Our wafer inspection tools need a flat, square, diffuse red light that shines down on the wafer while a camera looks through its middle. It is a special for one tool family, and worn lights are exchanged whole.

1. Volume: 200 sets a year. Aim for 300 euros a set, with one-off tooling under 2,000 euros.
2. Outline 210 x 210 mm, ±0.5 mm, apart from the cable. Thickness at most 13 mm.
3. The camera needs a clear view 110 mm square. Its corners may be cut by up to 15 mm.
4. Red light, 610 to 640 nm, over a band at least 30 mm wide all round the opening and right up to its edge. Dark outer border at most 10 mm.
5. Brightness within ±10% of the mean, in 5 mm spots at least 5 mm from the band's edges.
6. It hangs face down from a flat bracket by three M3 screws on a 287 mm circle, in three corners. They enter 4 mm. The cable leaves at the fourth corner.
7. Supply 24 V DC ±5%, at most 0.5 A. Our controller switches, dims and strobes it.
8. Free cable at least 300 mm, with bare ends for terminals. It must bear a 30 N pull without loading its electrical joints.
9. Clean-room air, 0 to 40 °C. No surface above 65 °C.
10. No fasteners or open slits on the face or round the opening.
11. The face is wiped with deionised water, pressed with up to 10 N.
12. Supply a loose frosted cover, 210 mm square with the same clear view, that can be washed in isopropyl alcohol. Our two clamps grip the middles of opposite edges, 8 mm deep and 40 mm long, and close on 2 to 2.5 mm. One jaw of each is bare steel, the other rubber-faced.
13. Light and cover together at most 750 g.

## Design

**What the brief fixes**

The outline, screw circle, supply and clamps are given. The hard cases are an even light within 13 mm, plastic sheets hanging over a wafer, a 30 N cable pull and heat in 40 °C air.

**An even light in 13 mm**

1. **Light from the outer edges.** LEDs behind a diffuser are the alternative. At the 13 mm limit, a 1.2 mm floor, 1 mm board, 0.9 mm LEDs and 1.5 mm diffuser leave 8.4 mm of throw. With the pitch no wider than the throw, 22,600 mm² of lit face needs about 320 LEDs on a board as large as the light. Edge lighting needs 128 on four strips. LEDs at the inner edge would put a dark band beside the camera's view.

2. **An opening of 122 mm, with 18 mm corner chamfers.** It clears the 110 mm view by 6 mm a side. The lit band is 96 − 61 = 35 mm wide.

3. **An 8 mm acrylic light guide, 198 mm square.** The 6.6 mm boards stand beside it within the rim's height. A 10 mm guide would make the light 13.4 mm thick. Glass would add 199 cm³ × 1.31 g/cm³ = 261 g and take the set from 650 to 911 g.

4. **Grooves that scatter the light.** The back carries 22 loops, 0.15 mm wide and 0.3 mm deep. Their pitch closes from 1.8 mm at the LEDs to 1.4 mm at the opening, because less light is left there. Across the corners the loops lie 2.3 to 3 mm apart, so short grooves fill those gaps. A white film behind returns what escapes backward, and a 1.5 mm opal acrylic diffuser hides the pattern.

**A supply that the host can dim**

5. **Strings of eight LEDs with 510 ohm.** Each board has four strings. At 2.0 to 2.1 V an LED, a string draws (24 − 16.8)/510 = 14 mA to (24 − 16)/510 = 16 mA. Ten LEDs of 2.1 V would leave only 3 V on the resistors, so 5% of supply would move the current by 40%; with eight it is 17%. A regulator would hold the current against a host that dims by voltage, so there is none.

**Heat from four narrow strips**

6. **An aluminium 6061-T6 housing.** Each board's usual 1.5 W spreads through the 1.2 mm floor with a drop of about 1.5 × 0.019/(167 × 0.0012 × 0.2) = 0.7 K. Plastic conducts some 800 times worse and would keep the heat at the edge. A folded 1.2 mm tray would give an M3 screw 2.4 turns of thread and leave the holes open to the inside.

7. **FR4 boards on thermal tape.** The 1 mm laminate costs about 1.5 × 0.001/(0.3 × 0.00121) = 4.1 K. At the full 8.5 W it is 5.9 K, which puts the LEDs near 69 °C; the type bought must be rated for that. The dearer aluminium-core board is left out.

**Sheets that hang over a wafer**

8. **Tape instead of screws.** The rim is 3.5 mm wide, less than an M2 pan head, and item 10 bars fasteners. A 9 mm opaque foam tape joins rim, guide and diffuser, and masks the LEDs. Guide and diffuser weigh 290 g. If the rim tape's 2,900 mm² on the housing carried it all, the stress would be 2.84 N/2,900 mm² = 1.0 kPa, against a usual lasting allowance near 1.7 kPa.

9. **Two narrow tapes round the opening.** One bonds guide to floor, the other diffuser to guide, and they close both slits. The front one passes a fifth of the light, so that it glows instead of drawing a dark line.

10. **Room for growth.** Over 30 K the guide outgrows its seat by 198 × 47×10⁻⁶ × 30 = 0.28 mm. The seat is 198.5 mm, so 0.5 mm is free. At 63 °C, the worst estimate in the check below, the guide is 43 K warmer than at assembly and its 0.40 mm takes up four fifths of that. The rest is for the laser's scatter, so the guide must measure 198.1 mm at most. The seat's edge stops the guide before it reaches the LEDs, which stand about 0.4 mm off.

**A cable that pulls on metal, not solder**

11. **A crimped brass ring against a shoulder.** The ring's two ribs sink into the 4.8 mm jacket. Its hexagon, 5.8 mm across flats, sits in a 6 mm cradle and cannot turn. The cutter reliefs leave a shoulder 2 mm wide, which touches the ring over about 2.5 mm² above and below the hole: 30/2.5 = 12 MPa, far below the aluminium's yield. Epoxy holds the ring against a push.

**A cover that stands alcohol**

12. **Etched glass, 2 mm thick.** Alcohol crazes cut acrylic. Polyester pads of 0.2 mm keep the steel jaws off the glass.

**Making 200 a year**

A mould for the guide would break the tooling limit, so the flat pieces are cut straight from sheet.

- Housing: milled from plate in three set-ups (front, back and cable hole), tapped, then black anodised with the threads masked. It needs round inside corners and a supported floor.
- Guide: laser-cut and grooved in one set-up, then annealed at 80 °C. All grooves are on one face.
- Diffuser: laser-cut with its protective film on.
- Reflector, tapes and pads: laser-cut from film or tape. The 2 mm rings stay on their liners until laid.
- Boards: etched in panels and reflowed, with parts on one side and a flat back for the tape.
- Bought: glass cut to shape with ground edges, 7 x 5 mm brass ferrule, two-core cable, links' wire, cable tie.

**Assembly**

1. Populate and test the boards, with LEDs of one voltage bin.
2. Thread the cable through the wall, crimp the ring, draw it back to the shoulder and bed it in epoxy.
3. Solder the three pairs of corner links with the boards flat on the bench.
4. Stick thermal tape to the walls, fold the boards in as one strip, press them on and solder the cable's cores.
5. Over a plug in the opening, lay in reflector, floor tape and guide, grooves down.
6. Light it and look for dust and dark strings.
7. Lay the rim and window tapes and press on the diffuser.
8. Burn in, map the brightness, coil and tie the cable. Put the pads on the glass and pack it apart.

**Check against the brief**

1. Cost: not costed. Cutting from sheet without moulds, FR4 and few LEDs serve it. The price of a set, and of one-off tooling such as the plug and crimp die, has to be worked out before release.
2. Outline: met, 210 mm. Thickness: met, 1.2 + 0.2 + 8 + 0.5 + 1.5 = 11.4 mm.
3. Clear view: met, 122 mm with 18 mm chamfers.
4. Band: met, 35 mm. Border: met on the light, 9 mm; not shown at the cover's pads, whose 10 mm leave nothing for placing them. They must be narrowed to 9 mm, which still covers the 8 mm jaws. Colour: met by buying LEDs of 620 to 630 nm. Light up to the opening: to be tested; the tape there should glow at 0.8 to 1.3 of the field.
5. Evenness: narrowly missed if the groove walls come out frosted, where the estimate is 0.88 to 1.10 of the mean; if they come out rough, it is 0.94 to 1.09, which is too close to call, as the strings' currents can differ by a tenth. The outer 3 mm fade further, and the corner tips most. A trial guide has to show which it is. If its walls come out frosted, or it strays beyond ±10%, the loops' pitch must be worked out anew from its measured brightness before release; the model doesn't have that change.
6. Mounting: met, with 5 mm of thread for 4 mm of screw.
7. Current: met. Hot LEDs of 1.8 V at 25.2 V draw 16 × 10.8/510 = 0.34 A. Switching, dimming and strobing: met, since LEDs and resistors alone follow the supply.
8. Free cable: met, about 350 mm, with open ends to strip for the terminals. Pull: to be tested. The shoulder holds; the crimp's grip is estimated at 70 N when new, and PVC creeps.
9. Temperature: to be tested. At 25.2 V the hot LEDs and their resistors take 8.5 W. At 10 W/m²K, the rise is 12 K if both faces cool and 23 K if only back and walls do, so 52 to 63 °C. Both sums cool the back in free air, but it hangs against the bracket; the buyer must say how much heat that carries off, and the rise be worked out anew. With 400 ohm a string, 10.9 W would bring the upper end to 69 °C, 4 K over the limit; the 510 ohm cost about a fifth of the light. Clean-room air: not shown; the buyer has to name the class, and the foam edges and PVC be judged by it.
10. Fasteners and slits: met. The cable hole in the side has no seal, and some red light leaks there.
11. Wiping: to be tested. The diffuser gives about 0.3 mm under 10 N. It has 0.5 mm behind it, but only 0.3 mm where the guide stands 0.2 mm high. There the two may touch, so the foam tapes must be made thicker, for which 1.6 mm of height is free. It must not be wiped with alcohol.
12. Cover: met for size, glass and clamps, 2.2 mm thick there. Whether the pads' adhesive outlasts washing in alcohol: to be tested.
13. Mass: met, 650 g.

Other trade-offs: without a regulator, brightness follows the supply, and a taped light has to be peeled open for repair.

design.py (build123d, millimetres) builds the pieces and their assembly, and ends with product, the parts list, where each made piece names the folder of its shop programs. Its other words: bodies: what moves as one, the first standing still; joins: how the copies of a body hold; after: joints that move first; flexible: thin and springy; cables: drawn only; order: each copy with the way it comes from, and how far; show: about six seconds of the product at work; along: threaded on before the wire is fixed; beside: lies by the product; part_of: the larger machine; in_place: wound, tied or threaded where it sits; yearly: how many are made in a year; spec: the ratings, loads, sizes and flows of such a product; harnesses: wires and cables with their ends, holds and runs, cut to length.

FILE: design.py
"""Square edge-lit red LED illuminator for wafer inspection, 24 V DC, with its loose glass faceplate."""
from math import sqrt

from build123d import *

SIDE = 210
CORNER_R = 0.5  # deburred corners
OPENING, OPENING_CHAMFER = 122, 18  # the camera's window, through every layer
OPENING_R = 3.5  # its corners take an end mill
BORDER = 9  # unlit; it covers the LEDs and the first 3 mm of the guide

# The optical stack, from the back
FLOOR_T = 1.2
REFLECTOR_T = 0.2
GUIDE_T = 8
HOUSING_H = FLOOR_T + REFLECTOR_T + GUIDE_T  # flush with the guide
FOAM_TAPE_T = 0.5  # takes up the guide's growth, and the 0.2 within which its sheet is bought
DIFFUSER_T = 1.5
SEAL_W = 2  # the tapes round the window, on both faces of the guide
REFLECTOR_SETBACK = SEAL_W + 0.3
GUIDE, GUIDE_R = 198, 8  # it lies under all the lit field; the wires pass its round corners
GROOVES, GROOVE_W, GROOVE_DEPTH = 22, 0.15, 0.3  # loops that scatter the light forward
GROOVE_MARGIN, GROOVE_PITCH, GROOVE_TAPER = 1.5, 1.8, 0.02  # the pitch closes from the LEDs toward the window
TIP_GAPS, TIP_GROOVES = 4, 5  # each gap between loops has a groove across the corner, those past the last LEDs more
SIDE_GROOVE_L, SIDE_GROOVE_EVERY = 80, 4  # along the window's flats, which one board lights alone

# Housing
POCKET, POCKET_R = GUIDE + 5, 8  # sets the LEDs 0.4 from the guide
LEDGE_Z = FLOOR_T + 1.4  # the boards stand on this ledge, and its edge keeps the guide off the LEDs
SEAT = GUIDE + 0.5  # room for the laser's scatter and for 30 K of growth
EDGE_BREAK = 0.3  # round the back, the seat and the lead's hole
MOUNT_PCD, MOUNT_D, MOUNT_DEPTH = 287, 3, 5  # M3 x 0.5 (ISO 261) for the host's bracket
MOUNT_DRILL, MOUNT_DRILL_DEPTH = 2.5, 6.5
MOUNTS = PolarLocations(MOUNT_PCD / 2, 3, 45, 270).locations  # three corners; the lead has the fourth

# Lead and its strain relief
LEAD_D, LEAD_HOLE, LEAD_Y, LEAD_Z = 4.8, 5, -101, 4.5
CRADLE_W, CRADLE_FROM, SHOULDER_X = 6, 95, 103  # its flanks keep the ring from turning, its flat end takes the pull
RELIEF_D = 2  # at both sides of the shoulder
BAY_X, BAY_Y, BAY_D = 96, -98.5, 8  # lets the ring into the cradle
RING_AF, RING_R, RING_L = 5.8, 0.5, 5  # a 7 x 5 ferrule, crimped to a hexagon
RING_BORE, RIB_BORE, RIB_W, RIB_PITCH = 4.3, 3.8, 1, 3  # the die sinks two ribs into the jacket
RING_X = SHOULDER_X - RING_L / 2
JACKET_X = SHOULDER_X - RING_L - 1.5  # the jacket ends in an unsqueezed collar behind the ring

# LED boards
LED_PITCH = 5.5
STRINGS, STRING_LEDS = 4, 8  # on each board
VOLTS, STRING_OHMS = 24, 510  # 14 to 16 mA a string, with LEDs of one bin of 2.0 to 2.1 V
AMPS = 0.34  # all four boards at most, with hot LEDs of 1.8 V
BOARD_L, BOARD_W, BOARD_T = 184, 6.6, 1
THERMAL_TAPE_T = 0.2

# The coiled lead and its tie
COIL_X, COIL_Y, COIL_R, COIL_WRAP = 155.5, -109, 20.5, 840
TIE_ANGLE, TIE_BUNDLE = 135, 10.2
TIE_W, TIE_T, TIE_HEAD = 2.5, 1, (5, 4.7, 3.6)
TIE_Z = TIE_BUNDLE / 2 + TIE_T

GLASS_T = 2
GLASS_SEAM = 0.3  # every arris is ground off
GLASS_FOOT, GLASS_LEAN, GLASS_TURN = (-107, -113), 9, 3
PAD_W = 10
PAD_L, PAD_T = 45, 0.2  # for the host's clamps


def window(grow=0):
    with BuildSketch() as outline:
        Rectangle(OPENING, OPENING)
        chamfer(outline.vertices(), OPENING_CHAMFER)
        fillet(outline.vertices(), OPENING_R)
        if grow:
            offset(amount=grow)
    return outline.sketch


def groove_loop(i):
    """Width across flats and corner chamfer of a loop, counted from the LEDs toward the window."""
    width = GUIDE - 2 * (GROOVE_MARGIN + i * (GROOVE_PITCH - i * GROOVE_TAPER / 2))
    return width, OPENING_CHAMFER - (OPENING_CHAMFER - GUIDE_R / 2) * (width - OPENING) / (GUIDE - OPENING)


def short_grooves():
    """Place and length of each straight groove between the loops; it runs along the y of its place."""
    for side in range(0, 360, 90):
        for gap in range(0, GROOVES - 1, SIDE_GROOVE_EVERY):
            yield Rot(0, 0, side) * Pos(groove_loop(gap + 0.5)[0] / 2, 0), SIDE_GROOVE_L
        for gap in range(GROOVES - 1):
            count = TIP_GROOVES if gap < TIP_GAPS else 1
            for n in range(1, count + 1):
                width, corner = groove_loop(gap + n / (count + 1))
                yield Rot(0, 0, side + 45) * Pos((width - corner) / sqrt(2), 0), corner * sqrt(2)


def make_housing():
    with BuildPart() as housing:
        with BuildSketch():
            RectangleRounded(SIDE, SIDE, CORNER_R)
            add(window(), mode=Mode.SUBTRACT)
        extrude(amount=HOUSING_H)
        chamfer(housing.faces().sort_by(Axis.Z)[0].edges(), EDGE_BREAK)
        with BuildSketch(Plane.XY.offset(LEDGE_Z)):
            RectangleRounded(POCKET, POCKET, POCKET_R)
        extrude(amount=HOUSING_H, mode=Mode.SUBTRACT)
        with BuildSketch(Plane.XY.offset(FLOOR_T)):
            RectangleRounded(SEAT, SEAT, GUIDE_R)
        extrude(amount=HOUSING_H, mode=Mode.SUBTRACT)
        ledge = housing.faces().filter_by(Plane.XY).sort_by(Axis.Z)[-2]
        chamfer(ledge.inner_wires()[0].edges(), EDGE_BREAK)
        with BuildSketch(Plane.XY.offset(FLOOR_T)):
            with Locations((BAY_X, BAY_Y)):
                Circle(BAY_D / 2)
            with Locations((CRADLE_FROM, LEAD_Y)):
                Circle(CRADLE_W / 2)
                Rectangle(SHOULDER_X - CRADLE_FROM, CRADLE_W, align=(Align.MIN, Align.CENTER))
            with Locations((SHOULDER_X, LEAD_Y)), GridLocations(0, CRADLE_W - RELIEF_D, 1, 2):
                Circle(RELIEF_D / 2)
        extrude(amount=HOUSING_H, mode=Mode.SUBTRACT)
        with Locations(Plane((SIDE / 2, LEAD_Y, LEAD_Z), z_dir=(1, 0, 0))):
            CounterSinkHole(LEAD_HOLE / 2, LEAD_HOLE / 2 + EDGE_BREAK, SIDE / 2 - RING_X, 90)
        for d, depth in (MOUNT_DRILL, MOUNT_DRILL_DEPTH), (MOUNT_D, MOUNT_DEPTH):
            with BuildSketch():
                with Locations(*MOUNTS):
                    Circle(d / 2)
            extrude(amount=depth, mode=Mode.SUBTRACT)
    return housing.part


def make_reflector():
    with BuildPart() as reflector:
        with BuildSketch():
            RectangleRounded(GUIDE, GUIDE, GUIDE_R)
            add(window(REFLECTOR_SETBACK), mode=Mode.SUBTRACT)
        extrude(amount=REFLECTOR_T)
    return reflector.part


def window_seal(thickness):
    with BuildPart() as seal:
        with BuildSketch():
            add(window(SEAL_W))
            add(window(), mode=Mode.SUBTRACT)
        extrude(amount=thickness)
    return seal.part


def make_floor_tape():
    """Bonds the guide to the floor and shuts its grooves off from the window."""
    return window_seal(REFLECTOR_T)


def make_window_tape():
    """Bonds the diffuser to the guide and shuts the air gap between them; passing a fifth of the light, it glows like the field."""
    return window_seal(FOAM_TAPE_T)


def make_light_guide():
    """Grooves on top, as it is cut; it goes into the housing with them down."""
    with BuildPart() as guide:
        with BuildSketch():
            RectangleRounded(GUIDE, GUIDE, GUIDE_R)
            add(window(), mode=Mode.SUBTRACT)
        extrude(amount=GUIDE_T)
        for width, corner in map(groove_loop, range(GROOVES)):
            with BuildSketch(Plane.XY.offset(GUIDE_T)) as groove:
                Rectangle(width + GROOVE_W, width + GROOVE_W)
                chamfer(groove.vertices(), corner)
                offset(amount=-GROOVE_W, kind=Kind.INTERSECTION, mode=Mode.SUBTRACT)
        with BuildSketch(Plane.XY.offset(GUIDE_T)):
            for place, length in short_grooves():
                with Locations(place):
                    Rectangle(GROOVE_W, length)
        extrude(amount=-GROOVE_DEPTH, mode=Mode.SUBTRACT)
    return guide.part


def make_rim_tape():
    """Bonds wall, guide and diffuser together, and masks the LEDs: its width is the unlit border."""
    with BuildPart() as tape:
        with BuildSketch():
            RectangleRounded(SIDE, SIDE, CORNER_R)
            Rectangle(SIDE - 2 * BORDER, SIDE - 2 * BORDER, mode=Mode.SUBTRACT)
        extrude(amount=FOAM_TAPE_T)
    return tape.part


def make_diffuser():
    with BuildPart() as diffuser:
        with BuildSketch():
            RectangleRounded(SIDE, SIDE, CORNER_R)
            add(window(), mode=Mode.SUBTRACT)
        extrude(amount=DIFFUSER_T)
    return diffuser.part


def make_led_board():
    with BuildPart() as board:
        with BuildSketch():
            Rectangle(BOARD_L, BOARD_W)
        extrude(amount=BOARD_T)
    return board.part


def make_thermal_tape():
    with BuildPart() as tape:  # filled adhesive on both sides of a polyimide carrier
        with BuildSketch():
            Rectangle(BOARD_L, BOARD_W)
        extrude(amount=THERMAL_TAPE_T)
    return tape.part


def make_crimp_ring():
    with BuildPart() as ring:
        with BuildSketch(Plane.YZ):
            hexagon = RegularPolygon(RING_AF / 2, 6, major_radius=False, rotation=90)
            fillet(hexagon.vertices(), RING_R)
            Circle(RING_BORE / 2, mode=Mode.SUBTRACT)
        extrude(amount=RING_L / 2, both=True)
        with BuildSketch(*[Plane.YZ.offset(side * RIB_PITCH / 2) for side in (1, -1)]):  # without their dents outside
            Circle(RING_BORE / 2)
            Circle(RIB_BORE / 2, mode=Mode.SUBTRACT)
        extrude(amount=RIB_W / 2, both=True)
    return ring.part


def make_cable_tie():
    r = TIE_BUNDLE / 2
    with BuildPart() as tie:
        with Locations((0, 0, r + TIE_HEAD[2] / 2)):
            Box(*TIE_HEAD)
            fillet(tie.edges(), TIE_T / 2)
        with Locations((0, 0, r + TIE_HEAD[2])):
            Box(2 * TIE_T, TIE_W, 2 * TIE_T, mode=Mode.SUBTRACT)  # the tail's slot, without pawl and teeth
        with BuildSketch(Plane.XZ):
            Circle(r + TIE_T)
            Circle(r, mode=Mode.SUBTRACT)
        extrude(amount=TIE_W / 2, both=True)
    return tie.part


def make_faceplate():
    with BuildPart() as faceplate:
        with BuildSketch():
            RectangleRounded(SIDE, SIDE, CORNER_R)
            add(window(), mode=Mode.SUBTRACT)
        extrude(amount=GLASS_T)
        chamfer(faceplate.edges().filter_by(Plane.XY), GLASS_SEAM)
    return faceplate.part


def make_clamp_pad():
    with BuildPart() as pad:
        with BuildSketch():
            Rectangle(PAD_W, PAD_L)
        extrude(amount=PAD_T)
    return pad.part


def round_coil(wrap):
    """The middle of the bundle, `wrap` degrees clockwise from the tie; x points outward."""
    return Pos(COIL_X, COIL_Y, TIE_Z) * Rot(0, 0, TIE_ANGLE - wrap) * Pos(COIL_R, 0, 0)


def on_lead(wrap):
    """A point of the coiled lead; its three turns change places once a lap."""
    return (round_coil(wrap) * Rot(0, -wrap / 3, 0) * Pos(0, 0, -LEAD_D / sqrt(3))).position


if __name__ == "__main__":
    walls = [Rot(0, 0, 180 - 90 * i) * Pos(0, POCKET / 2, LEDGE_Z + BOARD_W / 2) * Rot(90, 0, 0) for i in range(4)]
    leaning = (Pos(*GLASS_FOOT) * Rot(0, 0, 90 + GLASS_TURN) * Pos(0, GLASS_T, 0) * Rot(90 - GLASS_LEAN, 0, 0)
               * Pos(SIDE / 2, SIDE / 2, -GLASS_SEAM))
    thermal_tape, led_board, clamp_pad = make_thermal_tape(), make_led_board(), make_clamp_pad()
    assembly = Compound(children=[
        Location() * make_housing(),  # Housing-1
        *[wall * thermal_tape for wall in walls],  # Thermal tape
        *[wall * Pos(0, 0, THERMAL_TAPE_T) * led_board for wall in walls],  # LED board
        Pos(RING_X, LEAD_Y, LEAD_Z) * make_crimp_ring(),  # Crimp ring-1
        Pos(0, 0, FLOOR_T) * make_reflector(),  # Reflector-1
        Pos(0, 0, FLOOR_T) * make_floor_tape(),  # Floor tape-1
        Pos(0, 0, HOUSING_H) * Rot(180, 0, 0) * make_light_guide(),  # Light guide-1
        Pos(0, 0, HOUSING_H) * make_rim_tape(),  # Rim tape-1
        Pos(0, 0, HOUSING_H) * make_window_tape(),  # Window tape-1
        Pos(0, 0, HOUSING_H + FOAM_TAPE_T) * make_diffuser(),  # Diffuser-1
        round_coil(0) * make_cable_tie(),  # Cable tie-1
        leaning * make_faceplate(),  # Faceplate-1
        *[leaning * Pos(side * (SIDE - PAD_W) / 2, 0, GLASS_T) * clamp_pad for side in (1, -1)],  # Clamp pad
    ])

UP = [0, 0, 1]
INWARD = {1: [0, 1, 0], 2: [1, 0, 0], 3: [0, -1, 0], 4: [-1, 0, 0]}  # from each wall

product = {
    "name": "Square edge-lit red LED wafer inspection illuminator",
    "yearly": 200,
    "pieces": {
        "Housing": {"folder": "housing", "material": "aluminium 6061-T6", "finish": "black anodised"},
        "Thermal tape": {"folder": "thermal_tape", "material": "polyimide film", "finish": "white plastic"},
        "LED board": {"folder": "led_board", "material": "FR4", "finish": "white plastic"},  # white solder mask
        "Crimp ring": {"bought": "brass crimp ferrule 7 x 5 for 4.8 mm cable, 5 long", "material": "brass", "finish": "brass",
                       "grams": 0.7},
        "Reflector": {"folder": "reflector", "material": "polyester film", "finish": "white plastic"},
        "Floor tape": {"folder": "floor_tape", "material": "polyester film", "finish": "white plastic"},
        "Light guide": {"folder": "light_guide", "material": "acrylic", "finish": "clear"},
        # Acrylic foam bonding tapes, opaque at the rim and translucent at the window
        "Rim tape": {"folder": "rim_tape", "material": "foam", "finish": "grey foam"},
        "Window tape": {"folder": "window_tape", "material": "foam", "finish": "translucent white plastic"},
        "Diffuser": {"folder": "diffuser", "material": "acrylic", "finish": "translucent opal white plastic"},
        "Cable tie": {"bought": "cable tie 2.5 x 100, nylon, 80 N", "material": "pa66", "finish": "black nylon",
                      "grams": 0.3, "flexible": True},
        "Faceplate": {"bought": "satin-etched float glass 210 x 210 x 2, waterjet-cut to shape, edges ground and seamed",
                      "material": "soda-lime glass", "finish": "frosted glass", "grams": 149},
        "Clamp pad": {"folder": "clamp_pad", "material": "polyester film", "finish": "white plastic"},
    },
    "bodies": {"light": ["Housing-1"]},
    "joins": [
        *[[f"Thermal tape-{i}", "Housing-1", "glue"] for i in INWARD],
        *[[f"LED board-{i}", f"Thermal tape-{i}", "glue"] for i in INWARD],
        ["Crimp ring-1", "Housing-1", "glue"],  # bedded in epoxy, with the jacket's end and the roots of the cores
        ["Reflector-1", "Housing-1", "glue"],  # by its self-adhesive back; the grooved field lies on it dry
        *[["Floor tape-1", other, "glue"] for other in ("Housing-1", "Light guide-1")],
        *[["Rim tape-1", other, "glue"] for other in ("Housing-1", "Light guide-1", "Diffuser-1")],
        *[["Window tape-1", other, "glue"] for other in ("Light guide-1", "Diffuser-1")],
        *[[f"Clamp pad-{i}", "Faceplate-1", "glue"] for i in (1, 2)],
    ],
    "harnesses": [
        *[{"name": f"Link {i}", "after": "LED board-4",
           "ends": {"a": {"board": f"LED board-{i}", "ref": "J2", "out": [-v for v in INWARD[i + 1]]},
                    "b": {"board": f"LED board-{i + 1}", "ref": "J1", "out": [-v for v in INWARD[i]]}},
           "runs": [["a", 16, "b"]],
           "wires": [["+24V", "a.1", "b.1", "AWG28 PTFE red", AMPS * (4 - i) / 4],
                     ["GND", "a.2", "b.2", "AWG28 PTFE black", AMPS * (4 - i) / 4]]}
          for i in (1, 2, 3)],
        # The host switches, fuses and strobes the supply; red is +24 V and black 0 V.
        # The two wires are the cable's own cores, which run unbroken from the host to the pads
        {"name": "Lead", "after": "Housing-1",
         "ends": {"pads": {"board": "LED board-1", "ref": "J1", "out": [1, 0, 0], "after": "@strip"},
                  "jacket": {"by": "strip", "at": [JACKET_X, LEAD_Y, LEAD_Z], "along": [1, 0, 0]},
                  "host": {"by": "open", "at": on_lead(COIL_WRAP), "out": round_coil(COIL_WRAP - 5).y_axis.direction}},
         "holds": {"ring": {"by": "Crimp ring-1", "at": [RING_X, LEAD_Y, LEAD_Z], "along": [1, 0, 0], "after": "Crimp ring-1"}},
         "runs": [["pads", 6, "jacket", RING_X - JACKET_X, "ring"],
                  {"via": ["ring", 0, [SIDE / 2 + LEAD_D, LEAD_Y, LEAD_Z], [COIL_X - COIL_R - LEAD_D, LEAD_Y, LEAD_D / 2],
                           *[on_lead(wrap) for wrap in range(0, COIL_WRAP - 15, 15)], "host"], "dressed": True}],
         "wires": [["+24V", "pads.1", "jacket.1", "AWG26 red", AMPS],
                   ["GND", "pads.2", "jacket.2", "AWG26 black", AMPS]],
         "cables": [{"kind": "2xAWG26 PVC cable", "d": LEAD_D, "from": "jacket", "to": "host", "amps": AMPS}]},
    ],
    "order": [
        {"put": ["Housing-1"]},
        # The ring is crimped on the lead, which is through the wall by then, and drawn back against the shoulder.
        {"put": ["Crimp ring-1"], "path": [[CRADLE_FROM + RING_L - SHOULDER_X, 0, 0], [0, 0, 20]]},
        *[{"put": [f"Thermal tape-{i}"], "path": [[v / 2 for v in inward], [0, 0, 20]]} for i, inward in INWARD.items()],
        # The boards are wired flat on the bench and go in as one strip.
        {"group": "strip", "steps": [{"put": [f"LED board-{i}" for i in INWARD]}]},
        {"put": ["@strip"], "from": UP, "travel": 20},
        # A plug in the window leads each layer down: the guide clears the LEDs and the edges come flush.
        *[{"put": [f"{name}-1"], "from": UP, "travel": 20}
          for name in ("Reflector", "Floor tape", "Light guide", "Rim tape", "Window tape", "Diffuser")],
        {"put": ["Cable tie-1"], "in_place": "tied"},
        {"group": "faceplate", "steps": [{"put": ["Faceplate-1"]},
                                         {"put": ["Clamp pad-1", "Clamp pad-2"], "from": [1, 0, 0], "travel": 30}]},
        {"put": ["@faceplate"], "from": UP, "travel": 20},
    ],
    "show": [{"light": False, "seconds": 1}, {"light": True, "seconds": 5}],
    "beside": ["Faceplate-1", "Clamp pad-1", "Clamp pad-2"],
    "part_of": "wafer inspection tool",
    "spec": {"volts": VOLTS, "watts": 6, "range_c": [0, 40], "grams": 650,
             "mates": [["Housing-1", "M3"], ["Housing-1", f"PCD {MOUNT_PCD}"]],
             "loads": [{"on": "Crimp ring-1", "newtons": 30, "way": [1, 0, 0]}]},
}
